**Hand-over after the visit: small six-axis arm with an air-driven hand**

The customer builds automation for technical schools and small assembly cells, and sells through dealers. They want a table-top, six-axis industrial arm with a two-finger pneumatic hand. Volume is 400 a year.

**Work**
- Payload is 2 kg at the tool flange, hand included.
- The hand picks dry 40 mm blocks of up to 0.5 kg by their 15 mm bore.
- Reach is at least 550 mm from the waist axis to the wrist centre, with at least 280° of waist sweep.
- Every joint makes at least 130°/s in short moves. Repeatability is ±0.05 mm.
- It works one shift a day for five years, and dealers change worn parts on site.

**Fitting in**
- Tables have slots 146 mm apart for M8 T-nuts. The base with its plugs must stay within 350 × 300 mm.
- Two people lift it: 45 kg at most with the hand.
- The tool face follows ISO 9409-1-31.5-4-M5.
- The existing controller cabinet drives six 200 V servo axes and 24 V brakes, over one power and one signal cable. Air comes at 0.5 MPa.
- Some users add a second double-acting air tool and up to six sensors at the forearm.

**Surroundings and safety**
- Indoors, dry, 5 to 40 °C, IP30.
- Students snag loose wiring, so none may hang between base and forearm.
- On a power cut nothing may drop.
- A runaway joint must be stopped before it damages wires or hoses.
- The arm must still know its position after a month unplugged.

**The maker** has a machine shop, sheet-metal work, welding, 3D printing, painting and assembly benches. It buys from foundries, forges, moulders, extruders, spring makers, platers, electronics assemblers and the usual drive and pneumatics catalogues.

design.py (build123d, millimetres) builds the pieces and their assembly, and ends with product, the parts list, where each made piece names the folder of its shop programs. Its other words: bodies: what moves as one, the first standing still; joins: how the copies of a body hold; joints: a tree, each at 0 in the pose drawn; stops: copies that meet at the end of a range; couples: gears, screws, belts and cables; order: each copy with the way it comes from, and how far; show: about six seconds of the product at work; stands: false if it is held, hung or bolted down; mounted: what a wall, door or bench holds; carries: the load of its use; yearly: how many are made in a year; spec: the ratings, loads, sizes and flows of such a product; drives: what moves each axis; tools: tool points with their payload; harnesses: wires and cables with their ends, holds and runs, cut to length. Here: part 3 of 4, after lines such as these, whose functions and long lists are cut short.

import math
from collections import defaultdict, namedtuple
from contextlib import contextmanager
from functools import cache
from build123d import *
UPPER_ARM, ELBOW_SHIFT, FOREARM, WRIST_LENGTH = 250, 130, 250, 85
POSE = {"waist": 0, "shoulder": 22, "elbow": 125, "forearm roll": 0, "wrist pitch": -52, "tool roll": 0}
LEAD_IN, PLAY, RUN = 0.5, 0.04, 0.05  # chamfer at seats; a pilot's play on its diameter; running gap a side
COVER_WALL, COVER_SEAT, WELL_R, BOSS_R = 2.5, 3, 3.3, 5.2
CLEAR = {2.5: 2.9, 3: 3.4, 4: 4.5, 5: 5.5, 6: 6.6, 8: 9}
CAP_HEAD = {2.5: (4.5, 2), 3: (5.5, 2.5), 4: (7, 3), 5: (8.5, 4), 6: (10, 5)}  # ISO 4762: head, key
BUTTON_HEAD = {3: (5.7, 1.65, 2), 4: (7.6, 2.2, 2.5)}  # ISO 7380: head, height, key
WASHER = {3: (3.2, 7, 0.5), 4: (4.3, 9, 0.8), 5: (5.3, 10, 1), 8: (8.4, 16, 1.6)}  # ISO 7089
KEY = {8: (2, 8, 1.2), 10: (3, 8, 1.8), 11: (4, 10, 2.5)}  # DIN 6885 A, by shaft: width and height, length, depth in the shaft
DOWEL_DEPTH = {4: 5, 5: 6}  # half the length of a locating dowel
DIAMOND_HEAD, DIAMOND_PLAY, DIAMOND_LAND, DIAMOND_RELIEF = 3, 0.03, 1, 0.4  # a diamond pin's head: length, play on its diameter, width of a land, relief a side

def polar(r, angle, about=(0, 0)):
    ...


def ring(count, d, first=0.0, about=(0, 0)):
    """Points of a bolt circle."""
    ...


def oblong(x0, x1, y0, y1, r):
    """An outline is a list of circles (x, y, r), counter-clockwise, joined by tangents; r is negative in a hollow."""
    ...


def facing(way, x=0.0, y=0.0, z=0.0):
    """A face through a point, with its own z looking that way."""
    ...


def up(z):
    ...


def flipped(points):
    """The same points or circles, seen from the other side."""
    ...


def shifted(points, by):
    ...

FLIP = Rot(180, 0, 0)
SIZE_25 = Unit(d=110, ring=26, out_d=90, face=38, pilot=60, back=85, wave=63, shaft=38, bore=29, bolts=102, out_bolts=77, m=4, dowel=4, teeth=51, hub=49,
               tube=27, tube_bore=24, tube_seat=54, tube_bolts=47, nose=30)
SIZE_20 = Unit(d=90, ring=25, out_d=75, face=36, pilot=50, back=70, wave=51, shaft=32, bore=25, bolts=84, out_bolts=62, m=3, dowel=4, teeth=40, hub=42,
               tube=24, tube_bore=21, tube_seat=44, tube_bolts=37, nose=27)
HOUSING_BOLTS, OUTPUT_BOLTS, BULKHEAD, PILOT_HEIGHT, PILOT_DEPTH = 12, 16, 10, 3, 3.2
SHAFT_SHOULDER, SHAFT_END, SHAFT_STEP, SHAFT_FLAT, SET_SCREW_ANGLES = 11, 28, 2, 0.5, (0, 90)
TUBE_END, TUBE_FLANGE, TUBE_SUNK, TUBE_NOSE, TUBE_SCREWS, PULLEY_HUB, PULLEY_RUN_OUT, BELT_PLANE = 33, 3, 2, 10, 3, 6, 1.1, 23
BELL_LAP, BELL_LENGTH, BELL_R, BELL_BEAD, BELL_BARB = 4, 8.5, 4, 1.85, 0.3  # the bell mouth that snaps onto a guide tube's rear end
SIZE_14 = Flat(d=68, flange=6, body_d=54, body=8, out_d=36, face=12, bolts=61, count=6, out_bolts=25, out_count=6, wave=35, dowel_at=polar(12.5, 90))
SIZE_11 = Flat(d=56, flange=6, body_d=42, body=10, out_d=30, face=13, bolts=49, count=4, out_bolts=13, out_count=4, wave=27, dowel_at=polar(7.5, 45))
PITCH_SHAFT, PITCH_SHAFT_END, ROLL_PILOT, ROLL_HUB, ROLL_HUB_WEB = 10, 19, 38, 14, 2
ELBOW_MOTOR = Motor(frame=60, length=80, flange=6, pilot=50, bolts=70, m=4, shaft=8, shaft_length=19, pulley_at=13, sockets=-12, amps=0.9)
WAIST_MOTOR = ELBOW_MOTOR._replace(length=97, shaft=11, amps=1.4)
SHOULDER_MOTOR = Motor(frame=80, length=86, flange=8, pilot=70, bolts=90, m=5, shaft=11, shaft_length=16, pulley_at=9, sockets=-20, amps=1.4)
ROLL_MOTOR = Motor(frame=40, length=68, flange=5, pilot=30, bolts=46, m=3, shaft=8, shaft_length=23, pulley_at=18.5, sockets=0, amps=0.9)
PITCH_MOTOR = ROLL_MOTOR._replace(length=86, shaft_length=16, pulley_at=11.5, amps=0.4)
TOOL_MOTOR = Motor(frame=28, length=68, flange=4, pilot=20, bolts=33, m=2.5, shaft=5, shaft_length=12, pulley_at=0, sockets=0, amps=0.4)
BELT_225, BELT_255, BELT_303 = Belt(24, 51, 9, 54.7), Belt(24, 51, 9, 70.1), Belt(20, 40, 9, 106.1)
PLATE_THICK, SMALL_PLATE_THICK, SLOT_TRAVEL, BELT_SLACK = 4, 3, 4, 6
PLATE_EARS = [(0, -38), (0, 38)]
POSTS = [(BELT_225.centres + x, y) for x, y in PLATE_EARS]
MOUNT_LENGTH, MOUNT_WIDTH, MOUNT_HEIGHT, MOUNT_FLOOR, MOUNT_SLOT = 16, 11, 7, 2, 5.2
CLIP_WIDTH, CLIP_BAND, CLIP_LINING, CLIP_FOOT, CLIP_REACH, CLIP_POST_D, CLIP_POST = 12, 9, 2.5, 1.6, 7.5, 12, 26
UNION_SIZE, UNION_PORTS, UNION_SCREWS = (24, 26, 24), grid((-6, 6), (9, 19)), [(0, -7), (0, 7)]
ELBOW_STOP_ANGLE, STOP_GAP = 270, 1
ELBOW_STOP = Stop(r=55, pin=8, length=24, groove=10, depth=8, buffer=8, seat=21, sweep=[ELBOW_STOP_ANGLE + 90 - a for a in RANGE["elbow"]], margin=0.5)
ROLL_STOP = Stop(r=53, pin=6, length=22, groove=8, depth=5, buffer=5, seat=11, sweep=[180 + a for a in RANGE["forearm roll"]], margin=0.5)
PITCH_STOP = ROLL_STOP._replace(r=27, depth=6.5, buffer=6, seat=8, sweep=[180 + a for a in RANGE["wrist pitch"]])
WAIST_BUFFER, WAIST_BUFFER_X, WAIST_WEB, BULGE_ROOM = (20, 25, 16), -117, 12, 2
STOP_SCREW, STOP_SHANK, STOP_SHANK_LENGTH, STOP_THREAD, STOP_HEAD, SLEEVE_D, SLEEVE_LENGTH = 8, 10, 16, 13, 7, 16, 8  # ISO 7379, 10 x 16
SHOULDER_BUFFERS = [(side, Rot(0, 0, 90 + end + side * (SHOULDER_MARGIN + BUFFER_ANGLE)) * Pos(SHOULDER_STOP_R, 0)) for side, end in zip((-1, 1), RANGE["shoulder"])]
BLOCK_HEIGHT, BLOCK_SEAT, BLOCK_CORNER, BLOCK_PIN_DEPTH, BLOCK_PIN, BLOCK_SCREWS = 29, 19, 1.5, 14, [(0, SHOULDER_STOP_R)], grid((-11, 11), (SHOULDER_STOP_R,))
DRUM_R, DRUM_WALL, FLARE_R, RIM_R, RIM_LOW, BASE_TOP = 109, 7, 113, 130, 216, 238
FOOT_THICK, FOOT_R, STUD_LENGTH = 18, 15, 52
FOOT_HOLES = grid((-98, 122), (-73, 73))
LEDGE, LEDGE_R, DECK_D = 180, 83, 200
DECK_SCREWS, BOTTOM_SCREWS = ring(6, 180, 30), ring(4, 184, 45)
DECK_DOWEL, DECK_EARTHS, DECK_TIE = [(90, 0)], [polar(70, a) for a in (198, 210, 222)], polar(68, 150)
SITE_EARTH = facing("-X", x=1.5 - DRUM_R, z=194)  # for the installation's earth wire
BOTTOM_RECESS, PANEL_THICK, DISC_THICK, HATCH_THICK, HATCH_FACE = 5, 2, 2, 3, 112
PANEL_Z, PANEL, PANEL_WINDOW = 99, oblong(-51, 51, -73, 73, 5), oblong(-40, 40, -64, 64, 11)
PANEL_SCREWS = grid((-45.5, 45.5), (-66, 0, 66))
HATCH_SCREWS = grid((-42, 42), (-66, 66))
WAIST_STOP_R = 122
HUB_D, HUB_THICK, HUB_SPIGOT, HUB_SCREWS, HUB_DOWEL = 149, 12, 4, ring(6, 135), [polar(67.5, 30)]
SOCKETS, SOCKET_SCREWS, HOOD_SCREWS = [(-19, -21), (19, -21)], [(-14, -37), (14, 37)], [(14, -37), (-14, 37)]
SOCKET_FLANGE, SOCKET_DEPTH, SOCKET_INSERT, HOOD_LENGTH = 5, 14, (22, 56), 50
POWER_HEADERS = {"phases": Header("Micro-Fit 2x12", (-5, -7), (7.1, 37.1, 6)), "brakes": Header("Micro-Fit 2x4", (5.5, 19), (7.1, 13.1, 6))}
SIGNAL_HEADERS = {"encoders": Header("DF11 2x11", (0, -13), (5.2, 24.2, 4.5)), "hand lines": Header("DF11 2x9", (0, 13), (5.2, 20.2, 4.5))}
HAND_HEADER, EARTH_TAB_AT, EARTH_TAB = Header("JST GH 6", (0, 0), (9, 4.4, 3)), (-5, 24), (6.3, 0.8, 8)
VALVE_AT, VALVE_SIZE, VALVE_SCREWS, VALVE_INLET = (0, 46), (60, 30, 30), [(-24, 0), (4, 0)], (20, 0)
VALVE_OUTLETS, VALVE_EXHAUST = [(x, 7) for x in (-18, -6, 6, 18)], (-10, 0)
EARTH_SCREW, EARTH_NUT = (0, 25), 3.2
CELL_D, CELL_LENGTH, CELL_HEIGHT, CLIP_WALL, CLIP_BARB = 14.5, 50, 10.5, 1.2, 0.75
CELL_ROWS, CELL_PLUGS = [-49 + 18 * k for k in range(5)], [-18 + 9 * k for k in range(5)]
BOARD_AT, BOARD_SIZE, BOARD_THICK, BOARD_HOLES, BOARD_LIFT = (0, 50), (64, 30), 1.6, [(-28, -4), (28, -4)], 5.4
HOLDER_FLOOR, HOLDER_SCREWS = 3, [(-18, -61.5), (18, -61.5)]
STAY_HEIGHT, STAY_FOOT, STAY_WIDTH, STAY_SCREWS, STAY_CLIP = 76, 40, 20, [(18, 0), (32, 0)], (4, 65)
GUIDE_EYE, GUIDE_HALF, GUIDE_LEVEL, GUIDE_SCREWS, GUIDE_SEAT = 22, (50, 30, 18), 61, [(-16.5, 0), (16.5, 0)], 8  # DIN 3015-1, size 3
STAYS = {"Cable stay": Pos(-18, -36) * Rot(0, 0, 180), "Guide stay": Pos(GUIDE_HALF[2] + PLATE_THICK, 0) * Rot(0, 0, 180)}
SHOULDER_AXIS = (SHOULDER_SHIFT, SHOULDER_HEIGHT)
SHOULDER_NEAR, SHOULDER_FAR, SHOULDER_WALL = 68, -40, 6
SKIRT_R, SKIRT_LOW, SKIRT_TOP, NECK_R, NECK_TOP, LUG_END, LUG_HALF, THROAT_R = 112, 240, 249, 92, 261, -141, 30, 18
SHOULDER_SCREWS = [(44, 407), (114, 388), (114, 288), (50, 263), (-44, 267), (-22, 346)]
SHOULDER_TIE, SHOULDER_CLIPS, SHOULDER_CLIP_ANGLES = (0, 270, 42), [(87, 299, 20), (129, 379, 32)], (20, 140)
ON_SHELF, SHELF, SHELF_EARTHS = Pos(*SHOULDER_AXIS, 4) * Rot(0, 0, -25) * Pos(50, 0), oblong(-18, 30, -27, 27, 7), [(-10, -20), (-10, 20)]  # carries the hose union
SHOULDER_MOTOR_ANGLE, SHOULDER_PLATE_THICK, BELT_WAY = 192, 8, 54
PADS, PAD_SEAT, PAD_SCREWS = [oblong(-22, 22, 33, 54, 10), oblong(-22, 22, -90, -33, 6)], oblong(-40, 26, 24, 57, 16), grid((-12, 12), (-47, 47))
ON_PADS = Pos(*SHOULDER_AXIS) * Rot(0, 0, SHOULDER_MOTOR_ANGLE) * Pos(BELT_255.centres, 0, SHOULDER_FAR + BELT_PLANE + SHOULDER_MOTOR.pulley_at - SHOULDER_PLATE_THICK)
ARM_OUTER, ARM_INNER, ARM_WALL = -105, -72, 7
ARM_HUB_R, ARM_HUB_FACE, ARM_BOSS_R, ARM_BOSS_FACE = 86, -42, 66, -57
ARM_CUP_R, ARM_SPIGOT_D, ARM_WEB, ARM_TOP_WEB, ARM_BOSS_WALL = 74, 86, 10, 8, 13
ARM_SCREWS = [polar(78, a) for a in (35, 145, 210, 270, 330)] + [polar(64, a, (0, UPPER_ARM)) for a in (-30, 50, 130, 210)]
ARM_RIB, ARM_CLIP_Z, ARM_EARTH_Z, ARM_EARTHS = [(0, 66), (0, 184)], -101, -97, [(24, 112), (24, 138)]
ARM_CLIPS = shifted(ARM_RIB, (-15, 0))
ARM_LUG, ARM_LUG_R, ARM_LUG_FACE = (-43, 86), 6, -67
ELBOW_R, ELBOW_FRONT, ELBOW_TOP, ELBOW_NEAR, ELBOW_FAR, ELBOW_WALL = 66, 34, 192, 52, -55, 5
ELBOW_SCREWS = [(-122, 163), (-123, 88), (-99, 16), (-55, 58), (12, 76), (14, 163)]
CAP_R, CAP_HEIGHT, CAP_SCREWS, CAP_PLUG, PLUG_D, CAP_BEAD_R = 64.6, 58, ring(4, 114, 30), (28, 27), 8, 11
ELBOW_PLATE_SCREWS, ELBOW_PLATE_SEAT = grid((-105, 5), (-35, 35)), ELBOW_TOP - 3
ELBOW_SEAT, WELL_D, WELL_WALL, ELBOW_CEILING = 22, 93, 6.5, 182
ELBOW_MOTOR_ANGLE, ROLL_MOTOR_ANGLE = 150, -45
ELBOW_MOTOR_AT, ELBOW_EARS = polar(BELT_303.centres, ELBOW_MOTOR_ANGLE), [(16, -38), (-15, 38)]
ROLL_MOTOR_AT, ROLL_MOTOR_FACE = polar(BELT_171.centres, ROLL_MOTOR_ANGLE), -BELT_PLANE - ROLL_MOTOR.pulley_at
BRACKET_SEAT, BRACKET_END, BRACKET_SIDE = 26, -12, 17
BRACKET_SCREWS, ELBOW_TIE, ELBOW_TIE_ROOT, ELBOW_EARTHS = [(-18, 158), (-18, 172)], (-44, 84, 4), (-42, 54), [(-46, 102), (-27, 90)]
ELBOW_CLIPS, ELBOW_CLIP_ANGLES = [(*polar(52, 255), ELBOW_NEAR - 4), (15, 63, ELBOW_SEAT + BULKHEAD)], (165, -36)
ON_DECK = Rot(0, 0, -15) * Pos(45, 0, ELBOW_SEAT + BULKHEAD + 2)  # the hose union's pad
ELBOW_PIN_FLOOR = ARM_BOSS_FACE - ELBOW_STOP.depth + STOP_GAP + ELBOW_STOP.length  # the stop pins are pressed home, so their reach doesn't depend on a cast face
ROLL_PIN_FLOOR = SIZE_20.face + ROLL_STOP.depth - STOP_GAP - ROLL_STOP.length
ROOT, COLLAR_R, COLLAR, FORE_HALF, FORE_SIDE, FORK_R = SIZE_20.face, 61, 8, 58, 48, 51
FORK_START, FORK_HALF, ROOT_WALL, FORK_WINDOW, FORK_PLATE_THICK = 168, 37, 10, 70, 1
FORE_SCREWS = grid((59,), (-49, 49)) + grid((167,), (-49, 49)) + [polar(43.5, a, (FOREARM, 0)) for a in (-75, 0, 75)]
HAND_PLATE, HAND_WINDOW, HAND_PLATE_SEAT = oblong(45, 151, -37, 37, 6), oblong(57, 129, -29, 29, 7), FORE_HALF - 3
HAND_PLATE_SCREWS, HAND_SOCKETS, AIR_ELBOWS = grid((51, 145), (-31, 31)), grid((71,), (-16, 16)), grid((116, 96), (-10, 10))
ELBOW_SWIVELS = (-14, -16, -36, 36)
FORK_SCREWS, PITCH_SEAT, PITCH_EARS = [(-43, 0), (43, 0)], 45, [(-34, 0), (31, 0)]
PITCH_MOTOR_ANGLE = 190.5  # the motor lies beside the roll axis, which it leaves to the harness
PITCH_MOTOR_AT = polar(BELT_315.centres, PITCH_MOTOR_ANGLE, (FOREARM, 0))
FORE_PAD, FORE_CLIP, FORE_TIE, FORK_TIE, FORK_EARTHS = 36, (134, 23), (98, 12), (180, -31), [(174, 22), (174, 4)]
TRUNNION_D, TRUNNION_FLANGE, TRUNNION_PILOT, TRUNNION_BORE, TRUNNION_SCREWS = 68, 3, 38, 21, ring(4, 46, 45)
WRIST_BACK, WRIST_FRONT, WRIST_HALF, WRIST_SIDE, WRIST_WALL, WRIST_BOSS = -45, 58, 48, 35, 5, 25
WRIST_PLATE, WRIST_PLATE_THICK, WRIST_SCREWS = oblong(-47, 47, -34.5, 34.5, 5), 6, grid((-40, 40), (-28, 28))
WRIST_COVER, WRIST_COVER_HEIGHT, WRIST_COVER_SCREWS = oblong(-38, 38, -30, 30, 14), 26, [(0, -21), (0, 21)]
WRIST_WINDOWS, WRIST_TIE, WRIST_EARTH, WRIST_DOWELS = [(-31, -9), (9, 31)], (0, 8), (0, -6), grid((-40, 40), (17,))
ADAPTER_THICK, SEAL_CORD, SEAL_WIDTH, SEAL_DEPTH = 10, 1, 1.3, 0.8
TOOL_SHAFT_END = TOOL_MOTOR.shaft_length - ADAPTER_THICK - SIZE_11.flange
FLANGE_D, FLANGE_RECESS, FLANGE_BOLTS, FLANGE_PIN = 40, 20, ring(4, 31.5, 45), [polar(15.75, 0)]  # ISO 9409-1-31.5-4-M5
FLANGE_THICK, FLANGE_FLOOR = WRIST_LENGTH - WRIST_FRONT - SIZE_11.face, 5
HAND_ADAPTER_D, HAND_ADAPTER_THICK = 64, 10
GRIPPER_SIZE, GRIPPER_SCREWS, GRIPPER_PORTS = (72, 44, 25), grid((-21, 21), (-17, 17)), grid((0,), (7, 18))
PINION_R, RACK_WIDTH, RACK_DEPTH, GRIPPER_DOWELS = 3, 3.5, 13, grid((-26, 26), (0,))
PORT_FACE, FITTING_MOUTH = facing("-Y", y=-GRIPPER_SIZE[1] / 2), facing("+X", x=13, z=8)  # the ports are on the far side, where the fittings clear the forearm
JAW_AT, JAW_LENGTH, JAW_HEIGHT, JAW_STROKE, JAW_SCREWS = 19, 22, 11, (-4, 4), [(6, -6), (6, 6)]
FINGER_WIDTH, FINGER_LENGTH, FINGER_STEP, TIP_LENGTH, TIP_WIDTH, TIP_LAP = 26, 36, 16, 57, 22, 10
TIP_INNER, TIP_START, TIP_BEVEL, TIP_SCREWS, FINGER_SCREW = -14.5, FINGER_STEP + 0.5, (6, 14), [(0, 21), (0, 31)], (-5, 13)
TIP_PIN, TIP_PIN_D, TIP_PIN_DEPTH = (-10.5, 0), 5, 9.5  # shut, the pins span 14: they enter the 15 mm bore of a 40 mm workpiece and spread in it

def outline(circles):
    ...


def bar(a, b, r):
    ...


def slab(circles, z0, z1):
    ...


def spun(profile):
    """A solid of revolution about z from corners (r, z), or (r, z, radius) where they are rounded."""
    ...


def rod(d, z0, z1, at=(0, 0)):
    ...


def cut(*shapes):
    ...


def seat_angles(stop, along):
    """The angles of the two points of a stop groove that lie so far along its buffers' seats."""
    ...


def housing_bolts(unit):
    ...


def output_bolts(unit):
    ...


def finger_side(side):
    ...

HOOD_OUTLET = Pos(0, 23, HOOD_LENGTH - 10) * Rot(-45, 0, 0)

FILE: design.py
def make_base_plug():
    with BuildPart() as part:
        with BuildSketch(Plane.YZ):
            Polygon((-33, 0), (33, 0), (33, HOOD_LENGTH - 20), (13, HOOD_LENGTH), (-33, HOOD_LENGTH), align=None)
        extrude(amount=17, both=True)
        fillet([e for e in part.edges() if e.center().Z > 1], 4)
        add([slab(bar((x, y), (x / 2, y * 0.7), 4), 0, 4) for x, y in HOOD_SCREWS])
        Box(SOCKET_INSERT[0] - 4, SOCKET_INSERT[1] - 4, 2 * SOCKET_FLANGE - 1)
        add(HOOD_OUTLET * hexagon(18, -1, 6))
        add(HOOD_OUTLET * rod(16, 0, 14))
        cut(*[rod(CLEAR[3], 0, 4, p) for p in HOOD_SCREWS])
    return part.part


def make_valve_block():
    deep = VALVE_SIZE[2]
    with BuildPart() as part:
        Box(*VALVE_SIZE, align=(Align.CENTER, Align.CENTER, Align.MAX))
        add([rod(12, 0, 16, VALVE_INLET), rod(12, 0, 12, VALVE_EXHAUST), *[rod(9, -deep - 5, -deep, p) for p in VALVE_OUTLETS]])
        cut(rod(6, 2, 16, VALVE_INLET), *[rod(4, -deep - 5, -deep + 6, p) for p in VALVE_OUTLETS], *[rod(4, -9, 0, p) for p in VALVE_SCREWS])
        with Locations((0, -8, -deep)):
            Box(12, 4.7, 9, mode=Mode.SUBTRACT)
    return part.part


def hexagon(flats, z0, z1):
    with BuildPart() as part:
        with BuildSketch(Plane.XY.offset(z0)):
            RegularPolygon(flats / 2, 6, major_radius=False)
        extrude(amount=z1 - z0)
    return part.part


def make_hand_socket():
    with BuildPart() as part:
        add(spun([(0, -12), (6, -12), (6, 0), (9.5, 0), (9.5, 3), (8, 3), (8, 11, 1), (5.5, 11), (5.5, 4), (0, 4)]))
        add([rod(1, 4, 9, p) for p in ring(6, 6.5)])
        with Locations((0, 0, -12)):
            Box(*HAND_HEADER.size, align=(Align.CENTER, Align.CENTER, Align.MIN), mode=Mode.SUBTRACT)
    return part.part


def make_air_elbow():
    with BuildPart() as part:
        add([rod(8, -12, 0), hexagon(11, 0, 3), rod(9.6, 3, 15), facing("+X", z=9.5) * rod(9, 0, 13)])
        cut(rod(4, -12, -2), rod(2.5, -3, 10.5), facing("+X", z=9.5) * rod(4, 0, 13))
    return part.part


def make_air_plug():
    return spun([(0, -8), (2, -8), (2, 0), (3, 0), (3, 4, 1), (0, 4)])


def make_hose_union():
    _, length, high = UNION_SIZE
    with BuildPart() as part:
        Box(*UNION_SIZE, align=(Align.CENTER, Align.CENTER, Align.MIN))
        for x, z in UNION_PORTS:
            cut(*[facing(side, x=x, z=z) * rod(d, start, length / 2) for side in ("+Y", "-Y") for d, start in ((2.5, 0), (4, 1))])
        cut(*[rod(CLEAR[3], 0, high, p) for p in UNION_SCREWS])
    return part.part


def make_air_fitting():
    with BuildPart() as part:
        add([rod(5, -4, 0), hexagon(8, 0, 3), rod(7.8, 3, 12.5), FITTING_MOUTH * rod(7.4, -13, 0)])
        cut(FITTING_MOUTH * rod(4, -13, 0), rod(2.5, -4, 9))
    return part.part


def make_tie_mount():
    with BuildPart() as part:
        Box(MOUNT_LENGTH, MOUNT_WIDTH, MOUNT_HEIGHT, align=(Align.CENTER, Align.CENTER, Align.MIN))
        with Locations((-MOUNT_SLOT, 0, 3.8), (MOUNT_SLOT, 0, 3.8)):
            Box(3.8, MOUNT_WIDTH, 3, mode=Mode.SUBTRACT)
        cut(rod(CLEAR[3], 0, MOUNT_FLOOR), rod(6.2, MOUNT_FLOOR, MOUNT_HEIGHT))
    return part.part


def clip_eye(d):
    return facing("+X", y=-d / 2 - CLIP_REACH, z=d / 2 + CLIP_LINING)


def make_cable_clip(d):
    with BuildPart() as part:
        extrude(outline(oblong(-CLIP_BAND / 2, CLIP_BAND / 2, -d / 2 - CLIP_REACH + 1, CLIP_BAND / 2, 2)), CLIP_FOOT)
        add(clip_eye(d) * make_pin(d + 2 * CLIP_LINING, -CLIP_WIDTH / 2, CLIP_WIDTH / 2))
        cut(clip_eye(d) * rod(d, -CLIP_WIDTH, CLIP_WIDTH), rod(CLEAR[4], 0, CLIP_FOOT))
    return part.part


def make_guide_half():
    eye, half = GUIDE_EYE / 2, GUIDE_HALF[1] / 2
    with BuildPart() as part:
        Box(*GUIDE_HALF, align=(Align.CENTER, Align.CENTER, Align.MIN))
        cut(facing("+Y") * spun([(0, -half), (eye + 1.5, -half), (eye, 3 - half), (eye, half - 3), (eye + 1.5, half), (0, half)]))
        cut(*[rod(d, floor, GUIDE_HALF[2], p) for p in GUIDE_SCREWS for d, floor in ((CLEAR[6], 0), (11, GUIDE_SEAT))])
    return part.part


def make_block_buffer(wide, long, high):
    with BuildPart() as part:
        with BuildSketch():
            RectangleRounded(wide, long, 3)
        extrude(amount=high)
        chamfer(part.faces().sort_by(Axis.Z)[0].edges(), 1)
    return part.part


def make_stop_screw():
    tip, thread, shank = -STOP_SHANK_LENGTH - STOP_THREAD, STOP_SCREW / 2, (STOP_SHANK - PLAY) / 2
    with BuildPart() as part:
        add(spun([(0, tip), (thread - 1, tip), (thread, tip + 1), (thread, -STOP_SHANK_LENGTH), (shank - LEAD_IN, -STOP_SHANK_LENGTH), (shank, LEAD_IN - STOP_SHANK_LENGTH),
                  (shank, 0), (SLEEVE_D / 2, 0), (SLEEVE_D / 2, STOP_HEAD, 1), (0, STOP_HEAD)]))
        cut(hexagon(5, STOP_HEAD - 4.2, STOP_HEAD))
    return part.part


def make_cap_plug():
    with BuildPart() as part:
        add(spun([(0, -5), (PLUG_D / 2 - 0.5, -5), (PLUG_D / 2 + 0.5, -COVER_WALL), (PLUG_D / 2, -COVER_WALL), (PLUG_D / 2, 0), (6, 0), (6, 2, 1.5), (0, 2)]))
    return part.part


def make_cell():
    with BuildPart() as part:
        Cylinder(CELL_D / 2, CELL_LENGTH)
        fillet(part.edges().filter_by(GeomType.CIRCLE), 0.8)
    return part.part


def make_o_ring(bore):
    with BuildPart() as part:
        Torus((bore + SEAL_CORD) / 2, SEAL_CORD / 2)
    return part.part


def make_ring(bore, d, width):
    with BuildPart() as part:
        with BuildSketch():
            Circle(d / 2)
            Circle(bore / 2, mode=Mode.SUBTRACT)
        extrude(amount=width)
    return part.part


def make_pin(d, z0, z1):
    with BuildPart() as part:
        add(rod(d, z0, z1))
        chamfer(part.edges().filter_by(GeomType.CIRCLE), d / 10)
    return part.part


def make_diamond_pin(d):
    """A round shank below z = 0 and a relieved head above it, which bears on two lands along y and gives way along x."""
    shank, head, edge, low = d / 2, (d - DIAMOND_PLAY) / 2, d / 10, -DOWEL_DEPTH[d]
    land = (DIAMOND_LAND / 2, math.sqrt(head ** 2 - (DIAMOND_LAND / 2) ** 2))
    with BuildPart() as part:
        add(spun([(0, low), (shank - edge, low), (shank, low + edge), (shank, 0), (head, 0), (head, DIAMOND_HEAD - edge), (head - edge, DIAMOND_HEAD), (0, DIAMOND_HEAD)]))
        with BuildSketch():
            with PolarLocations(0, 2):
                Polygon((shank - DIAMOND_RELIEF, 0), (land[0], -land[1]), (land[0], -d), (d, -d), (d, d), (land[0], d), land, align=None)
        extrude(amount=DIAMOND_HEAD, mode=Mode.SUBTRACT)
    return part.part


def make_nut(m, flats, high):
    with BuildPart() as part:
        add(hexagon(flats, 0, high))
        cut(rod(m, 0, high))
    return part.part


def make_cap_screw(m, length):
    head, key = CAP_HEAD[m]
    with BuildPart() as part:
        add(spun([(0, -length), (0.38 * m, -length), (m / 2, 0.12 * m - length), (m / 2, 0), (head / 2, 0), (head / 2, 0.9 * m), (0.45 * head, m), (0, m)]))
        cut(hexagon(key, 0.45 * m, m))
    return part.part


def make_washer_screw(m, length):
    """A cap screw with its captive washer; z = 0 is under the washer."""
    _, d, thick = WASHER[m]
    with BuildPart() as part:
        add([up(thick) * make_cap_screw(m, length), rod(d, 0, thick)])
    return part.part


def make_button_screw(m, length):
    head, high, key = BUTTON_HEAD[m]
    with BuildPart() as part:
        add(spun([(0, -length), (0.38 * m, -length), (m / 2, 0.12 * m - length), (m / 2, 0), (head / 2, 0), (head / 2, 0.2 * high), (0.33 * head, high, 1), (0, high)]))
        cut(hexagon(key, 0.4 * high, high))
    return part.part


def make_set_screw(m, length):
    with BuildPart() as part:
        add(make_pin(m, -length, 0))
        cut(hexagon(m / 2, -1.5, 0))
    return part.part


AT_SHOULDER = Rot(0, 0, POSE["waist"]) * Rot(90, 0, 0)
AT_ARM = AT_SHOULDER * Pos(*SHOULDER_AXIS) * Rot(0, 0, -POSE["shoulder"])
AT_ELBOW = AT_ARM * Pos(0, UPPER_ARM) * Rot(0, 0, 90 - POSE["elbow"])
AT_FORE = AT_ELBOW * Pos(0, ELBOW_SHIFT) * Rot(POSE["forearm roll"], 0, 0)
AT_WRIST = AT_FORE * Pos(FOREARM, 0) * Rot(0, 0, -POSE["wrist pitch"])
AT_TOOL = AT_WRIST * facing("+X", x=WRIST_LENGTH) * Rot(0, 0, POSE["tool roll"])
AT_GRIPPER = AT_TOOL * up(HAND_ADAPTER_THICK)
AT_PANEL, AT_HATCH = facing("-X", x=-HATCH_FACE, z=PANEL_Z), facing("+Y", y=HATCH_FACE, z=PANEL_Z)
AT_HAND_PLATE = AT_FORE * facing("+Y", y=HAND_PLATE_SEAT)
J1 = up(LEDGE + BULKHEAD)
J2 = AT_SHOULDER * Pos(*SHOULDER_AXIS, SHOULDER_FAR) * Rot(0, 0, 180) * FLIP
J3 = AT_ELBOW * up(ELBOW_SEAT) * FLIP
J4 = AT_ELBOW * facing("+X", y=ELBOW_SHIFT)
J5 = AT_FORE * Pos(FOREARM, 0, PITCH_SEAT) * Rot(0, 0, 180) * FLIP
J6 = AT_WRIST * facing("+X", x=WRIST_FRONT)


def point(frame, x=0.0, y=0.0, z=0.0):
    return [round(v, 3) for v in (frame * Pos(x, y, z)).position]


def way(frame, x=0.0, y=0.0, z=1.0):
    return [round(v, 6) for v in (frame * Pos(x, y, z)).position - frame.position]


# ================================================================ where each copy goes, in the order of assembly
# Screws and set screws carry a dry locking patch; earth screws have a toothed washer instead, on a bare face. Pressed pins and the bearing's inner ring are set with retaining compound.
PLACES, BODIES, JOINS, STEPS, MOTORS, UNITS, BELTS = defaultdict(list), defaultdict(list, base=[]), [], [[]], {}, {}, {}
MOUNTS, CLIPS, EARTHS, UNIONS = {}, {}, {}, {}


def place(piece, body, *frames):
    names = []
    for frame in frames:
        PLACES[piece].append(frame)
        names.append(f"{piece}-{len(PLACES[piece])}")
    BODIES[body] += names
    return names


def step(names, come, travel=60):
    STEPS[-1].append({"put": list(names), **(come if isinstance(come, dict) else {"from": come, "travel": travel})})
    return names


def fit(piece, body, frame, points=((0, 0),), come=None, travel=60):
    """Places copies on a face and puts them on from above it."""
    return step(place(piece, body, *[frame * Pos(*p) for p in points]), come or way(frame), travel)


@contextmanager
def bench(name, come, travel=150):
    """What is built aside and goes in as one."""
    STEPS.append([])
    yield
    built = STEPS.pop()
    STEPS[-1].append({"group": name, "steps": built})
    step(["@" + name], come, travel)


def fit_set_screw(body, frame, shaft, length):
    fit(f"Set screw M3x{length}", body, frame * facing("+X", x=shaft / 2 - SHAFT_FLAT + length), travel=20)


def press_in(piece, body, frame, points, into):
    JOINS.extend([pin, into, "press"] for pin in fit(piece, body, frame, points))


def fit_dowels(body, face, points, d, into):
    press_in(f"Dowel {d}x{2 * DOWEL_DEPTH[d]}", body, face * up(-DOWEL_DEPTH[d]), points, into)


def fit_diamond_pin(body, face, at, d, into, centre=(0, 0)):
    """Pressed home over an anvil, with its lands square to the line from the pilot or round dowel at centre."""
    angle = math.degrees(math.atan2(at[1] - centre[1], at[0] - centre[0]))
    press_in(f"Diamond pin {d}x{DOWEL_DEPTH[d] + DIAMOND_HEAD}", body, face * Pos(*at) * Rot(0, 0, angle), [(0, 0)], into)


def fit_buffers(body, face, stop, into):
    seats = [face * Rot(0, 0, angle) * Pos(stop.r, 0, -stop.depth) for angle in seat_angles(stop, stop.seat / 2)]
    buffers = step(place(f"Buffer {stop.groove}x{stop.buffer}", body, *seats), way(face))
    JOINS.extend([buffer, into, "glue"] for buffer in buffers)


def fit_unit(joint, kind, unit, frame, output_frame, carrier, driven):
    size = 25 if unit == SIZE_25 else 20
    with bench(joint + " reducer", way(frame)):
        UNITS[joint] = step(place(kind + " housing", carrier, frame) + place(kind + " output", driven, output_frame) + place(kind + " wave generator", joint + " input", frame), way(frame))
        pulley = frame * up(-SHAFT_SHOULDER) * FLIP
        BELTS[joint] = fit(f"Pulley {unit.teeth}", joint + " input", pulley)
        for angle in SET_SCREW_ANGLES:
            fit_set_screw(joint + " input", pulley * up(PULLEY_HUB / 2) * Rot(0, 0, angle), unit.shaft - SHAFT_STEP, 6)
        tube = fit(f"Guide tube {size}", driven, output_frame, travel=90)
        fit("Button screw M3x8", driven, output_frame * up(unit.face - TUBE_SUNK + TUBE_FLANGE), ring(TUBE_SCREWS, unit.tube_bolts))
        JOINS.append([*fit(f"Bell mouth {size}", driven, output_frame * up(BELL_LAP - TUBE_END) * FLIP), *tube, "snap"])
    fit(f"Screw M{unit.m}x35", carrier, frame * up(unit.ring), housing_bolts(unit), travel=100)


def fit_keyed_pulley(piece, body, frame, shaft, screw):
    fit("Key {0}x{0}x{1}".format(*KEY[shaft]), body, frame, come=way(frame, 0, 1, 0), travel=10)
    pulley = fit(piece, body, frame)
    fit_set_screw(body, frame, shaft, screw)
    return pulley


def fit_motor(joint, kind, motor, pulley, plate, thick, frame, sockets, carrier, come, travel=150):
    """A motor with its pulley and plate; sockets is the angle at which its plugs stand."""
    turned_to = frame * Rot(0, 0, sockets)
    with bench(joint + " motor", come, travel):
        MOTORS[joint] = [*step(place(kind, carrier, turned_to) + place(kind + " rotor", joint + " rotor", frame), way(frame)), turned_to, motor]
        BELTS[joint] = fit_keyed_pulley(pulley, joint + " rotor", frame * up(motor.pulley_at), motor.shaft, 4) + BELTS[joint]
        fit(plate, carrier, frame)
        fit(f"Screw M{motor.m}x{motor.flange + thick}", carrier, frame * up(-motor.flange) * FLIP, ring(4, motor.bolts, 45), travel=110)


def fit_belt(joint, piece, frame, carrier):
    BELTS[joint] += fit(piece, carrier, frame, come={"in_place": "wound"})  # the endless belt is slipped on with the motor slid inward


def fit_mount(name, body, frame):
    MOUNTS[name] = (*fit("Tie mount", body, frame, travel=80), frame)
    fit("Screw M3x8", body, frame * up(MOUNT_FLOOR), travel=80)


def fit_clip(name, d, body, frame, on_post=False):
    if on_post:
        fit("Clip post", body, frame, travel=100)
        frame *= up(CLIP_POST)
    CLIPS[name] = (*fit(f"Cable clip {d}", body, frame, travel=100), frame * clip_eye(d))
    fit("Screw M4x35" if on_post else "Screw M4x10", body, frame * up(CLIP_FOOT), travel=100)


def fit_union(body, frame):
    UNIONS[body] = (*fit("Hose union", body, frame, travel=100), frame)
    fit("Screw M3x30", body, frame * up(UNION_SIZE[2]), UNION_SCREWS, travel=100)


def fit_earth(name, body, frame):
    """The lug under the screw points along the frame's x."""
    EARTHS[name] = (*fit("Earth screw", body, frame, travel=80), frame)


def fit_cover(piece, body, frame, screws, screw="Screw M3x8", seat=COVER_SEAT, come=None):
    fit(piece, body, frame, come=come, travel=150)
    fit(screw, body, frame * up(seat), screws, travel=150)


# base and waist
DOWN = [0, 0, -1]
fit("Base", "base", Location())
fit("Earth screw", "base", SITE_EARTH)
fit_dowels("base", up(LEDGE), DECK_DOWEL, 5, "Base-1")
with bench("drive plate", way(J1), 100):
    fit("Drive plate", "base", up(LEDGE))
    fit("Motor post", "base", up(LEDGE) * FLIP, POSTS)
    fit("Screw M4x20", "base", J1, POSTS)
    for name, at in zip(("base to panel", "base in", "base out"), DECK_EARTHS):
        fit_earth(name, "base", Pos(*at, LEDGE) * FLIP)
    fit_mount("deck", "base", Pos(*DECK_TIE, LEDGE) * Rot(0, 0, -110) * FLIP)
fit("Screw M5x20", "base", J1, DECK_SCREWS, travel=80)
fit_unit("waist", "Reducer 25", SIZE_25, J1, J1 * Rot(0, 0, POSE["waist"]), "base", "shoulder")
AT_HUB = J1 * Rot(0, 0, POSE["waist"]) * up(SIZE_25.face)
with bench("waist hub", way(J1)):
    fit("Waist hub", "shoulder", AT_HUB)
    fit_dowels("shoulder", AT_HUB * up(HUB_THICK), HUB_DOWEL, 5, "Waist hub-1")
    fit_diamond_pin("shoulder", AT_HUB * FLIP, (SIZE_25.out_bolts / 2, 0), SIZE_25.dowel, "Waist hub-1")
fit("Screw M4x16", "shoulder", AT_HUB * up(HUB_THICK - 4.5), output_bolts(SIZE_25))
fit_cover("Stop sleeve", "base", Pos(WAIST_STOP_R, 0, BASE_TOP), [(0, 0)], "Stop screw", SLEEVE_LENGTH)
with bench("shoulder", way(J1)):
    fit("Shoulder", "shoulder", AT_SHOULDER)
    seats = [(WAIST_BUFFER_X, side * (WAIST_WEB + WAIST_BUFFER[1]) / 2) for side in (-1, 1)]
    JOINS += [[buffer, "Shoulder-1", "glue"] for buffer in fit("Waist buffer", "shoulder", AT_SHOULDER * facing("-Y", y=SKIRT_LOW + STOP_GAP + WAIST_BUFFER[2]), seats)]
fit("Screw M5x20", "shoulder", AT_HUB * FLIP, HUB_SCREWS, travel=260)
# With the base turned over, the belt is laid round the reducer's pulley; the motor's pulley dips into the loop and draws it taut.
AT_MOTOR = J1 * Pos(BELT_225.centres, 0, -BELT_PLANE - WAIST_MOTOR.pulley_at)
fit_belt("waist", "Belt 225", J1 * up(-BELT_PLANE), "base")
fit_motor("waist", "Waist motor", WAIST_MOTOR, "Pulley 24", "Motor plate", PLATE_THICK, AT_MOTOR, -90, "base", {"path": [[-BELT_SLACK, 0, 0], [0, 0, -50], [-15, 0, -150]]})
fit("Washer screw M4x12", "base", AT_MOTOR * FLIP, PLATE_EARS, travel=200)

# shoulder and upper arm
fit_unit("shoulder", "Reducer 25", SIZE_25, J2, AT_ARM * up(SHOULDER_FAR) * FLIP, "shoulder", "upper arm")
with bench("stop block", way(J2)):
    fit("Stop block", "shoulder", J2)
    press_in("Stop pin 8x24", "shoulder", J2 * up(BLOCK_PIN_DEPTH) * FLIP, flipped(BLOCK_PIN), "Stop block-1")
fit("Screw M6x30", "shoulder", J2 * up(BLOCK_SEAT), BLOCK_SCREWS)
AT_MOTOR = AT_SHOULDER * ON_PADS * up(SHOULDER_PLATE_THICK) * FLIP
fit_belt("shoulder", "Belt 255", AT_MOTOR * Pos(-BELT_255.centres, 0, SHOULDER_MOTOR.pulley_at), "shoulder")
fit_motor("shoulder", "Shoulder motor", SHOULDER_MOTOR, "Pulley 24", "Shoulder motor plate", SHOULDER_PLATE_THICK, AT_MOTOR, 0, "shoulder",
          {"path": [way(AT_MOTOR, -BELT_SLACK, 0, 0), way(AT_MOTOR, z=-120)]})
fit("Washer screw M5x20", "shoulder", AT_MOTOR * FLIP, PAD_SCREWS, travel=120)
fit_mount("motor side", "shoulder", AT_SHOULDER * Pos(*SHOULDER_TIE) * Rot(0, 0, 180))
fit_union("shoulder", AT_SHOULDER * ON_SHELF)
for name, at, turn in zip(("shoulder in", "shoulder out"), SHELF_EARTHS, (-1, 1)):
    fit_earth(name, "shoulder", AT_SHOULDER * ON_SHELF * Pos(*at) * Rot(0, 0, 70 * turn))
with bench("upper arm", way(AT_ARM, z=-1)):
    fit("Upper arm", "upper arm", AT_ARM)
    fit_diamond_pin("upper arm", AT_ARM * up(SHOULDER_FAR - SIZE_25.face), (SIZE_25.out_bolts / 2, 0), SIZE_25.dowel, "Upper arm-1")
    fit_diamond_pin("upper arm", AT_ARM * Pos(0, UPPER_ARM, ELBOW_SEAT - SIZE_20.face), (SIZE_20.out_bolts / 2, 0), SIZE_20.dowel, "Upper arm-1")
    fit_buffers("upper arm", AT_ARM * Pos(0, UPPER_ARM, ARM_BOSS_FACE), ELBOW_STOP, "Upper arm-1")
    for _, at in SHOULDER_BUFFERS:
        JOINS.append([*fit("Shoulder buffer", "upper arm", AT_ARM * at * up(ARM_INNER)), "Upper arm-1", "glue"])
    fit("Button screw M4x6", "upper arm", AT_ARM * Pos(*ARM_LUG, ARM_LUG_FACE))
fit("Screw M4x20", "upper arm", AT_ARM * up(SHOULDER_FAR - SIZE_25.face - ARM_WEB) * FLIP, output_bolts(SIZE_25))
for name, at, turn in zip(("arm in", "arm out"), ARM_EARTHS, (-1, 1)):
    fit_earth(name, "upper arm", AT_ARM * Pos(*at, ARM_EARTH_Z) * Rot(0, 0, 100 * turn) * FLIP)

# elbow block
with bench("elbow block", way(AT_ELBOW)):
    fit("Elbow block", "elbow block", AT_ELBOW)
    press_in("Stop pin 8x24", "elbow block", AT_ELBOW * up(ELBOW_PIN_FLOOR) * FLIP, flipped([polar(ELBOW_STOP.r, ELBOW_STOP_ANGLE)]), "Elbow block-1")
    press_in("Stop pin 6x22", "elbow block", J4 * up(ROLL_PIN_FLOOR), [(-ROLL_STOP.r, 0)], "Elbow block-1")
    fit_unit("elbow", "Elbow reducer", SIZE_20, J3, AT_ARM * Pos(0, UPPER_ARM, ELBOW_SEAT) * FLIP, "elbow block", "upper arm")
    AT_MOTOR = AT_ELBOW * Pos(*ELBOW_MOTOR_AT, ELBOW_SEAT + BULKHEAD)
    fit_motor("elbow", "Motor 100 W", ELBOW_MOTOR, "Pulley 20 wide", "Elbow motor plate", PLATE_THICK, AT_MOTOR, 90, "elbow block", way(AT_ELBOW))
    fit_belt("elbow", "Belt 303", J3 * Rot(0, 0, -ELBOW_MOTOR_ANGLE) * up(-BELT_PLANE), "elbow block")
    fit("Washer screw M4x12", "elbow block", AT_MOTOR * up(PLATE_THICK), ELBOW_EARS)
    fit_unit("forearm roll", "Roll reducer", SIZE_20, J4, AT_FORE * facing("+X"), "elbow block", "forearm")
    fit_motor("forearm roll", "Roll motor", ROLL_MOTOR, "Pulley 20", "Roll motor bracket", SMALL_PLATE_THICK, J4 * Pos(*ROLL_MOTOR_AT, ROLL_MOTOR_FACE), 90, "elbow block",
              {"path": [way(AT_ELBOW, -11, 0, 0), way(AT_ELBOW, 0, 0, 45), way(AT_ELBOW, 4, 0, 0), way(AT_ELBOW, 0, 0, 75)]})
    fit_belt("forearm roll", "Belt 171", J4 * Rot(0, 0, ROLL_MOTOR_ANGLE) * up(-BELT_PLANE), "elbow block")
    fit("Washer screw M3x10", "elbow block", AT_ELBOW * up(BRACKET_SEAT + SMALL_PLATE_THICK), BRACKET_SCREWS)
    fit_mount("elbow", "elbow block", AT_ELBOW * Pos(*ELBOW_TIE) * Rot(0, 0, 140))
    fit_union("elbow block", AT_ELBOW * ON_DECK)
    for name, at, turn in zip(("elbow in", "elbow out"), ELBOW_EARTHS, (140, -70)):
        fit_earth(name, "elbow block", AT_ELBOW * Pos(*at, ELBOW_TIE[2]) * Rot(0, 0, turn))
fit("Screw M3x16", "upper arm", AT_ARM * Pos(0, UPPER_ARM, ELBOW_SEAT - SIZE_20.face - ARM_TOP_WEB) * FLIP, output_bolts(SIZE_20), travel=120)

# forearm and wrist
ALONG_FORE, AT_FORK, AT_WRIST_BACK = way(AT_FORE, 1, 0, 0), AT_FORE * Pos(FOREARM, 0, -FORE_SIDE), AT_WRIST * facing("-X", x=WRIST_BACK)
with bench("forearm", ALONG_FORE):
    fit("Forearm", "forearm", AT_FORE)
    fit_diamond_pin("forearm", AT_FORE * facing("-X", x=ROOT), (SIZE_20.out_bolts / 2, 0), SIZE_20.dowel, "Forearm-1")
    fit_buffers("forearm", AT_FORE * facing("-X", x=ROOT), ROLL_STOP, "Forearm-1")
fit("Screw M3x20", "forearm", AT_FORE * facing("+X", x=ROOT + ROOT_WALL), output_bolts(SIZE_20), travel=300)
fit_cover("Fork plate", "forearm", AT_FORE * facing("+X", x=FORK_START), FORK_SCREWS, "Button screw M3x6", FORK_PLATE_THICK)
fit_mount("forearm wall", "forearm", AT_FORE * Pos(*FORE_TIE, FORE_PAD) * FLIP)
fit_mount("fork", "forearm", AT_FORE * Pos(*FORK_TIE, -FORE_SIDE) * FLIP)
for name, at in zip(("forearm in", "forearm out"), FORK_EARTHS):
    fit_earth(name, "forearm", AT_FORE * Pos(*at, -FORE_SIDE) * Rot(0, 0, 180) * FLIP)
with bench("wrist housing", ALONG_FORE):
    fit("Wrist housing", "wrist", AT_WRIST)
    fit_dowels("wrist", J6, WRIST_DOWELS[:1], 4, "Wrist housing-1")
    fit_diamond_pin("wrist", J6, WRIST_DOWELS[1], 4, "Wrist housing-1", WRIST_DOWELS[0])
    fit_diamond_pin("wrist", AT_WRIST * up(PITCH_SEAT - SIZE_14.face), *flipped([SIZE_14.dowel_at]), 4, "Wrist housing-1")
    fit_buffers("wrist", AT_WRIST * facing("-Z", z=-WRIST_SIDE), PITCH_STOP, "Wrist housing-1")
    fit_mount("wrist", "wrist", AT_WRIST_BACK * Pos(*WRIST_TIE))
    fit_earth("wrist in", "wrist", AT_WRIST_BACK * Pos(*WRIST_EARTH))
AT_OUTPUT = AT_WRIST * up(PITCH_SEAT) * FLIP
UNITS["wrist pitch"] = step(place("Pitch reducer housing", "forearm", J5) + place("Pitch reducer output", "wrist", AT_OUTPUT)
                            + place("Pitch reducer wave generator", "wrist pitch input", J5), way(AT_FORE), 150)
fit("Screw M3x12", "forearm", J5 * up(-SIZE_14.flange) * FLIP, ring(SIZE_14.count, SIZE_14.bolts, 30))
fit("Screw M3x12", "wrist", AT_WRIST * up(WRIST_BOSS + 1) * FLIP, ring(SIZE_14.out_count, SIZE_14.out_bolts), travel=120)
AT_BEARING = AT_WRIST * up(-WRIST_SIDE)
with bench("trunnion", way(AT_FORE, z=-1), 60):
    fit("Trunnion", "forearm", AT_FORK)
    press_in("Stop pin 6x22", "forearm", AT_FORK * up(-TRUNNION_FLANGE), [(-PITCH_STOP.r, 0)], "Trunnion-1")  # the fork's leg bears its load
    BEARING = step(place("Bearing outer ring", "wrist", AT_BEARING) + place("Bearing inner ring", "forearm", AT_BEARING), way(AT_FORE))
JOINS.append([BEARING[1], "Trunnion-1", "press"])
fit("Button screw M3x10", "forearm", AT_FORK * up(-TRUNNION_FLANGE) * FLIP, TRUNNION_SCREWS)
JOINS.append([*fit("Wrist spool", "wrist", AT_WRIST, come=way(AT_FORE, z=-1)), "Wrist housing-1", "snap"])
AT_PITCH_BELT = AT_FORE * Pos(FOREARM, 0, FORE_SIDE + PITCH_MOTOR.pulley_at)
BELTS["wrist pitch"] = fit_keyed_pulley("Pulley 30", "wrist pitch input", AT_PITCH_BELT * Rot(0, 0, 180), PITCH_SHAFT, 6)
AT_MOTOR = AT_FORE * Pos(*PITCH_MOTOR_AT, FORE_SIDE)
fit_motor("wrist pitch", "Pitch motor", PITCH_MOTOR, "Pulley 20", "Pitch motor plate", SMALL_PLATE_THICK, AT_MOTOR, 180, "forearm", way(AT_FORE))
fit("Washer screw M3x10", "forearm", AT_MOTOR * up(SMALL_PLATE_THICK), PITCH_EARS)
fit_belt("wrist pitch", "Belt 315", AT_PITCH_BELT * Rot(0, 0, PITCH_MOTOR_ANGLE), "forearm")

# The three harnesses are drawn in here, and their clips are closed round them.
for name, at, angle in zip(("shoulder low", "shoulder high"), SHOULDER_CLIPS, SHOULDER_CLIP_ANGLES):
    fit_clip(name, 15, "shoulder", AT_SHOULDER * Pos(*at) * Rot(0, 0, angle))
for name, at in zip(("arm low", "arm high"), ARM_CLIPS):
    fit_clip(name, 15, "upper arm", AT_ARM * Pos(*at, ARM_CLIP_Z) * Rot(0, 0, -90) * FLIP)
for name, at, angle in zip(("cap", "elbow deck"), ELBOW_CLIPS, ELBOW_CLIP_ANGLES):
    fit_clip(name, 15, "elbow block", AT_ELBOW * Pos(*at) * Rot(0, 0, angle), name == "cap")
fit_clip("forearm", 12, "forearm", AT_FORE * Pos(*FORE_CLIP, FORE_PAD) * Rot(0, 0, 180) * FLIP, True)

# tool roll
AT_MOTOR, AT_OUTPUT, BEHIND = J6 * up(-SIZE_11.flange - ADAPTER_THICK), J6 * Rot(0, 0, POSE["tool roll"]), way(J6, z=-1)
with bench("tool roll drive", way(J6)):
    fit("Wrist plate", "wrist", J6)
    UNITS["tool roll"] = step(place("Tool reducer housing", "wrist", J6) + place("Tool reducer output", "hand", AT_OUTPUT), BEHIND)
    fit_diamond_pin("hand", AT_OUTPUT * up(SIZE_11.face), SIZE_11.dowel_at, 4, "Tool reducer output-1")
    fit("O-ring 40", "wrist", J6 * up(0.3 - SIZE_11.flange), come=BEHIND)
    with bench("tool motor", BEHIND):  # the wave generator is screwed to the shaft in plain sight, and comes out with the motor
        fit("Motor adapter", "wrist", AT_MOTOR)
        fit("O-ring 20", "wrist", AT_MOTOR * up(SEAL_DEPTH / 2), come=BEHIND)
        MOTORS["tool roll"] = [*step(place("Tool motor", "wrist", AT_MOTOR) + place("Tool motor rotor", "tool roll input", AT_MOTOR), BEHIND), AT_MOTOR, TOOL_MOTOR]
        fit("Screw M2.5x8", "wrist", AT_MOTOR * up(-TOOL_MOTOR.flange) * FLIP, ring(4, TOOL_MOTOR.bolts, 45), travel=90)
        UNITS["tool roll"] += fit("Tool reducer wave generator", "tool roll input", J6)
        fit("Screw M2.5x8", "tool roll input", J6 * up(TOOL_SHAFT_END + ROLL_HUB_WEB))
    fit("Screw M3x20", "wrist", AT_MOTOR * FLIP, ring(SIZE_11.count, SIZE_11.bolts, 30))
fit("Button screw M4x12", "wrist", J6 * up(WRIST_PLATE_THICK), WRIST_SCREWS)
fit_cover("Wrist cover", "wrist", AT_WRIST_BACK, WRIST_COVER_SCREWS, come={"path": [way(AT_WRIST, -16, 0, 0), way(AT_FORE, 0, -120, 0)]})
fit("Tool flange", "hand", AT_TOOL * up(-FLANGE_THICK))
fit("Screw M3x10", "hand", AT_TOOL * up(FLANGE_FLOOR - FLANGE_THICK), ring(SIZE_11.out_count, SIZE_11.out_bolts))

# panels, batteries and covers
AT_BOTTOM, AT_STAYS = up(BOTTOM_RECESS - PANEL_THICK), {piece: at * up(BOTTOM_RECESS + DISC_THICK) for piece, at in STAYS.items()}
with bench("bottom", DOWN):
    fit("Bottom plate", "base", AT_BOTTOM)
    fit("Glide disc", "base", up(BOTTOM_RECESS))
    for piece, at in AT_STAYS.items():
        fit(piece, "base", at)
        fit("Button screw M4x8", "base", at * up(-DISC_THICK - PANEL_THICK) * FLIP, STAY_SCREWS)
    fit_clip("stay", 15, "base", AT_STAYS["Cable stay"] * facing("+X", PLATE_THICK, *STAY_CLIP) * Rot(0, 0, 90))
fit("Button screw M4x8", "base", AT_BOTTOM * FLIP, BOTTOM_SCREWS)
AT_GUIDE = AT_STAYS["Guide stay"] * facing("+X", PLATE_THICK + GUIDE_HALF[2], 0, GUIDE_LEVEL)
fit("Guide half", "base", AT_GUIDE * FLIP, come=way(AT_GUIDE), travel=150)
fit_cover("Guide half", "base", AT_GUIDE, GUIDE_SCREWS, "Screw M6x30", GUIDE_SEAT)
with bench("hand plate", way(AT_HAND_PLATE), 60):
    fit("Hand plate", "forearm", AT_HAND_PLATE)
    step(place("Air elbow", "forearm", *[AT_HAND_PLATE * Pos(*at, PANEL_THICK) * Rot(0, 0, swivel) for at, swivel in zip(AIR_ELBOWS, ELBOW_SWIVELS)]), way(AT_HAND_PLATE))
    fit("Thin nut M8", "forearm", AT_HAND_PLATE * FLIP, AIR_ELBOWS)
    fit("Hand socket", "forearm", AT_HAND_PLATE * up(PANEL_THICK), HAND_SOCKETS)
    fit("Thin nut M12", "forearm", AT_HAND_PLATE * FLIP, HAND_SOCKETS)
fit("Button screw M3x8", "forearm", AT_HAND_PLATE * up(PANEL_THICK), HAND_PLATE_SCREWS)
SPOUTS = [frame * facing("+X", x=13, z=9.5) for frame in PLACES["Air elbow"]]
for k in (3, 4):  # the second valve's outlets are shut until a second hand is fitted
    JOINS.append([*fit("Air plug", "forearm", SPOUTS[k - 1], travel=12), f"Air elbow-{k}", "press"])  # the fitting's collet grips the plug
AT_PLUGS = AT_PANEL * up(HATCH_THICK + SOCKET_FLANGE)
with bench("connector panel", way(AT_PANEL), 60):
    fit("Connector panel", "base", AT_PANEL)
    BASE_SOCKETS = [fit(piece, "base", AT_PANEL * up(HATCH_THICK), [at])[0] for piece, at in zip(("Power socket", "Signal socket"), SOCKETS)]
    fit("Screw M3x8", "base", AT_PLUGS, [p for at in SOCKETS for p in shifted(SOCKET_SCREWS, at)])
    fit("Button screw M4x12", "base", AT_PANEL * up(HATCH_THICK), [EARTH_SCREW])
    fit("Nut M4", "base", AT_PANEL * Pos(*EARTH_SCREW) * FLIP)
    EARTH = fit("Nut M4", "base", AT_PANEL * Pos(*EARTH_SCREW, -EARTH_NUT) * FLIP)[0]  # the lug between the nuts is given no thickness
    fit("Valve block", "base", AT_PANEL, [VALVE_AT], way(AT_PANEL, z=-1))
    fit("Button screw M4x10", "base", AT_PANEL * up(HATCH_THICK), shifted(VALVE_SCREWS, VALVE_AT))
fit("Button screw M4x10", "base", AT_PANEL * up(HATCH_THICK), PANEL_SCREWS)
AT_HOLDER = AT_HATCH * FLIP
with bench("batteries", way(AT_HATCH), 60):
    fit("Battery cover", "base", AT_HATCH)
    fit_cover("Battery holder", "base", AT_HOLDER, HOLDER_SCREWS, "Button screw M3x6", HOLDER_FLOOR)
    fit_cover("Battery board", "base", AT_HOLDER * Pos(*BOARD_AT, BOARD_LIFT), BOARD_HOLES, "Screw M3x10", BOARD_THICK)
    CELLS = step(place("Cell", "base", *[AT_HOLDER * facing("+X", y=y, z=CELL_HEIGHT) for y in CELL_ROWS]), way(AT_HOLDER))
JOINS += [[cell, "Battery holder-1", "snap"] for cell in CELLS]
fit("Button screw M4x10", "base", AT_HATCH * up(HATCH_THICK), HATCH_SCREWS)
fit_cover("Shoulder cover", "shoulder", AT_SHOULDER * up(SHOULDER_NEAR), SHOULDER_SCREWS)
fit_cover("Upper arm cover", "upper arm", AT_ARM * up(ARM_OUTER) * FLIP, flipped(ARM_SCREWS), "Washer screw M3x10")
with bench("elbow cover", way(AT_ELBOW)):
    fit("Elbow cover", "elbow block", AT_ELBOW * up(ELBOW_NEAR))
    JOINS.append([*fit("Glide strip", "elbow block", AT_ELBOW * up(ELBOW_NEAR), come=way(AT_ELBOW, z=-1)), "Elbow cover-1", "glue"])
fit("Screw M3x8", "elbow block", AT_ELBOW * up(ELBOW_NEAR + COVER_SEAT), ELBOW_SCREWS, travel=150)
fit_cover("Elbow cap", "elbow block", AT_ELBOW * up(ELBOW_NEAR), CAP_SCREWS)
JOINS.append([*fit("Cap plug", "elbow block", AT_ELBOW * Pos(*CAP_PLUG, ELBOW_NEAR + CAP_HEIGHT)), "Elbow cap-1", "snap"])
for side in (AT_FORE, AT_FORE * FLIP):
    fit_cover("Forearm cover", "forearm", side * up(FORE_SIDE), FORE_SCREWS, "Button screw M3x8")
fit_cover("Elbow plate", "elbow block", AT_ELBOW * facing("+Y", y=ELBOW_PLATE_SEAT), ELBOW_PLATE_SCREWS, "Button screw M3x8", PANEL_THICK)
fit("Base plug", "base", AT_PLUGS, SOCKETS)
fit("Screw M3x8", "base", AT_PLUGS * up(4), [p for at in SOCKETS for p in shifted(HOOD_SCREWS, at)])

# hand
with bench("hand adapter", way(AT_TOOL)):
    fit("Hand adapter", "hand", AT_TOOL)
    fit_diamond_pin("hand", AT_TOOL * FLIP, *flipped(FLANGE_PIN), 5, "Hand adapter-1")
    fit_dowels("hand", AT_GRIPPER, GRIPPER_DOWELS[:1], 4, "Hand adapter-1")
    fit_diamond_pin("hand", AT_GRIPPER, GRIPPER_DOWELS[1], 4, "Hand adapter-1", GRIPPER_DOWELS[0])
fit("Screw M5x12", "hand", AT_GRIPPER * up(-5.5), FLANGE_BOLTS)
JAWS = {name: AT_GRIPPER * Rot(0, 0, turn) * Pos(JAW_AT, 0, GRIPPER_SIZE[2]) for name, turn in (("upper jaw", 0), ("lower jaw", 180))}
AT_PINION = AT_GRIPPER * up(GRIPPER_SIZE[2] - RACK_DEPTH)
step(place("Gripper body", "hand", AT_GRIPPER) + place("Gripper pinion", "pinion", AT_PINION) + [place("Gripper " + name, name, at)[0] for name, at in JAWS.items()], way(AT_TOOL))
fit("Screw M4x30", "hand", AT_GRIPPER * up(GRIPPER_SIZE[2] - 3), GRIPPER_SCREWS)
AT_PORTS = AT_GRIPPER * PORT_FACE
fit("Air fitting", "hand", AT_PORTS, GRIPPER_PORTS)
for (name, at), near in zip(JAWS.items(), (1, -1)):
    finger = at * up(JAW_HEIGHT)
    fit_cover("Finger", name, finger, JAW_SCREWS, "Screw M4x20", FINGER_STEP - 4.5)
    fit("Button screw M4x6", name, finger * finger_side(near))
    tip = fit("Finger tip", name, finger)[0]
    fit("Screw M4x20", name, finger * facing("+X", x=TIP_LAP), TIP_SCREWS)
    press_in("Dowel 5x20", name, finger * up(TIP_LENGTH - TIP_PIN_DEPTH), [TIP_PIN], tip)

# The finished arm is set on the table; the studs go on into its T-nuts, but are drawn to its face only
STUDS = fit("Table stud", "base", up(STUD_LENGTH), FOOT_HOLES)
for hole in FOOT_HOLES:
    under_the_rim = {"path": [[0, 0, STUD_LENGTH], [*hole, 0]]}
    fit("Washer M8", "base", up(FOOT_THICK), [hole], under_the_rim)
    fit("Nut M8", "base", up(FOOT_THICK + WASHER[8][2]), [hole], under_the_rim)


def copies(piece, shape):
    return [frame * shape for frame in PLACES[piece]]


# ================================================================ wiring and air
# Rails, all from the controller, which also holds the fuses, the amplifiers and the two-channel stop circuit that cuts them and drops the brakes:
#   U, V, W of each motor: its own amplifier, 200 V, 1.4 A (J1, J2), 0.9 A (J3, J4) or 0.4 A, three times that at peak; twisted with the motor's earth, which has its own contact in the power socket
#   brakes of J1, J2, J3 and J5: a switched 24 V output each, 0.3 A, by a header of their own on the power socket
#   PE: from the power socket's leading contact to the base and the panel, then from link to link, with one wire to a lug and one lug to a screw
#   encoders: a screened data pair each from the signal socket, and a screened triple each (5 V at 0.1 A, 0 V, 3.6 V back-up) from the battery board; every screen has its own contact in every plug
#   valve coils and hand sockets: 24 V, 0.1 A, four outputs and eight inputs, by the signal socket;  air: 0.5 MPa to the valve block
def end(copy, by, frame, **more):
    return {"on": copy, "by": by, "at": point(frame), "out": way(frame), "row": way(frame, 1, 0, 0), **more}


def lead(frame, *points):
    return [point(frame, *p) for p in points]


def hose(start, finish):
    return {"kind": "blue PU hose 4 mm", "d": 4, "from": start, "to": finish}


# Three finished harnesses part in the shoulder and under the elbow cap, so each ends in the room of the belts that it runs through: a belt comes off over its plugs.
# Their housings pass the guide tubes one behind the other. While a plug is open, each encoder keeps its count on its own capacitor.
SECTIONS = [{"name": name, "after": "Belt 315-1", "ends": {}, "runs": [], "wires": [], "cables": []} for name in ("Base to shoulder", "Shoulder to elbow", "Elbow to wrist")]
LOWER, MIDDLE, UPPER = SECTIONS
CONTACTS, SLEEVED, BRAKED = defaultdict(int), "by a numbered sleeve", ("waist", "shoulder", "elbow", "wrist pitch")
PLUG_PAIRS = {  # they lie on top of the hose unions: housing, across, height
    "shoulder": {"power 3-4": ("Micro-Fit 2x4", -8, 32), "power 5-6": ("Micro-Fit 2x4", 8, 32), "encoders 3-4": ("DF11 2x7", -9.5, 41), "encoders 5-6": ("DF11 2x7", 9.5, 41),
                 "hand": ("DF11 2x6", -8, 49), "brakes": ("JST PA 4", 8, 49)},
    "elbow block": {"power 5-6": ("Micro-Fit 2x4", -5, 32), "brakes": ("JST PA 2", 7, 32), "encoders 5-6": ("DF11 2x7", -2, 41), "hand": ("DF11 2x6", -2, 49)},
}


def contact(plug):
    CONTACTS[plug] += 1
    return f"{plug}.{CONTACTS[plug]}"


def stretches(start, finish, pair):
    """A connection from the base, harness by harness; it takes the next free contact of each plug on its way."""
    start = contact(start)
    for harness, parting in zip(SECTIONS, (*PLUG_PAIRS, None)):
        if finish.split(".")[0] in harness["ends"]:
            yield harness, start, finish
            return
        link = contact(f"{parting} {pair}")
        yield harness, start, link
        start = link


def wire(net, start, finish, pair, size, amps):
    for harness, a, b in stretches(start, finish, pair):
        harness["wires"].append([net, a, b, size, amps])


def screened(kind, d, start, finish, pair, cores):
    cores = [*cores, ("SCREEN", "grey", 0)]
    for pins in zip(*[list(stretches(start, contact(finish), pair)) for _ in cores]):
        harness, a, b = pins[0]
        harness["cables"].append({"kind": kind, "d": d, "from": a.split(".")[0], "to": b.split(".")[0],
                                  "cores": [[net, a.split(".")[1], b.split(".")[1], colour, amps] for (net, colour, amps), (_, a, b) in zip(cores, pins)]})


BACKS, AT_VALVES = [AT_PANEL * Pos(*at, HATCH_THICK - SOCKET_DEPTH) for at in SOCKETS], AT_PANEL * Pos(*VALVE_AT, -VALVE_SIZE[2])
for socket, back, headers in zip(BASE_SOCKETS, BACKS, (POWER_HEADERS, SIGNAL_HEADERS)):
    LOWER["ends"].update({name: end(socket, header.plug, back * Pos(*header.at) * Rot(0, 0, 90) * FLIP) for name, header in headers.items()})
LOWER["ends"].update({"supplies": {"board": "Battery board-1", "ref": "J6"}, "feed": {"board": "Battery board-1", "ref": "J7"},
                      "valves": end("Valve block-1", "JST PH 5", AT_VALVES * Pos(0, -8) * FLIP), "socket earth": end(BASE_SOCKETS[0], "spade 6.3", BACKS[0] * Pos(*EARTH_TAB_AT) * FLIP),
                      "panel earth": {"on": EARTH, "by": "ring M4", "at": point(AT_PANEL, *EARTH_SCREW, -EARTH_NUT), "out": [0, 0, 1], "row": [1, 0, 0]}})

for (parting, pairs), before, behind in zip(PLUG_PAIRS.items(), SECTIONS, SECTIONS[1:]):
    union, frame = UNIONS[parting]
    for harness, other, side in ((before, behind, "-Y"), (behind, before, "+Y")):
        for pair, (by, x, z) in pairs.items():
            name, at = f"{parting} {pair}", frame * facing(side, x=x, z=z)
            harness["ends"][name] = {"by": by, "at": point(at), "out": way(at), "row": way(at, 1, 0, 0), "body": parting, "mates": f"{other['name']}.{name}", "keyed": SLEEVED}
        for k, (x, z) in enumerate(UNION_PORTS, 1):
            harness["ends"][f"{parting} air{k}"] = end(union, "fitting", frame * facing(side, x=x, z=z) * up(UNION_SIZE[1] / 2))
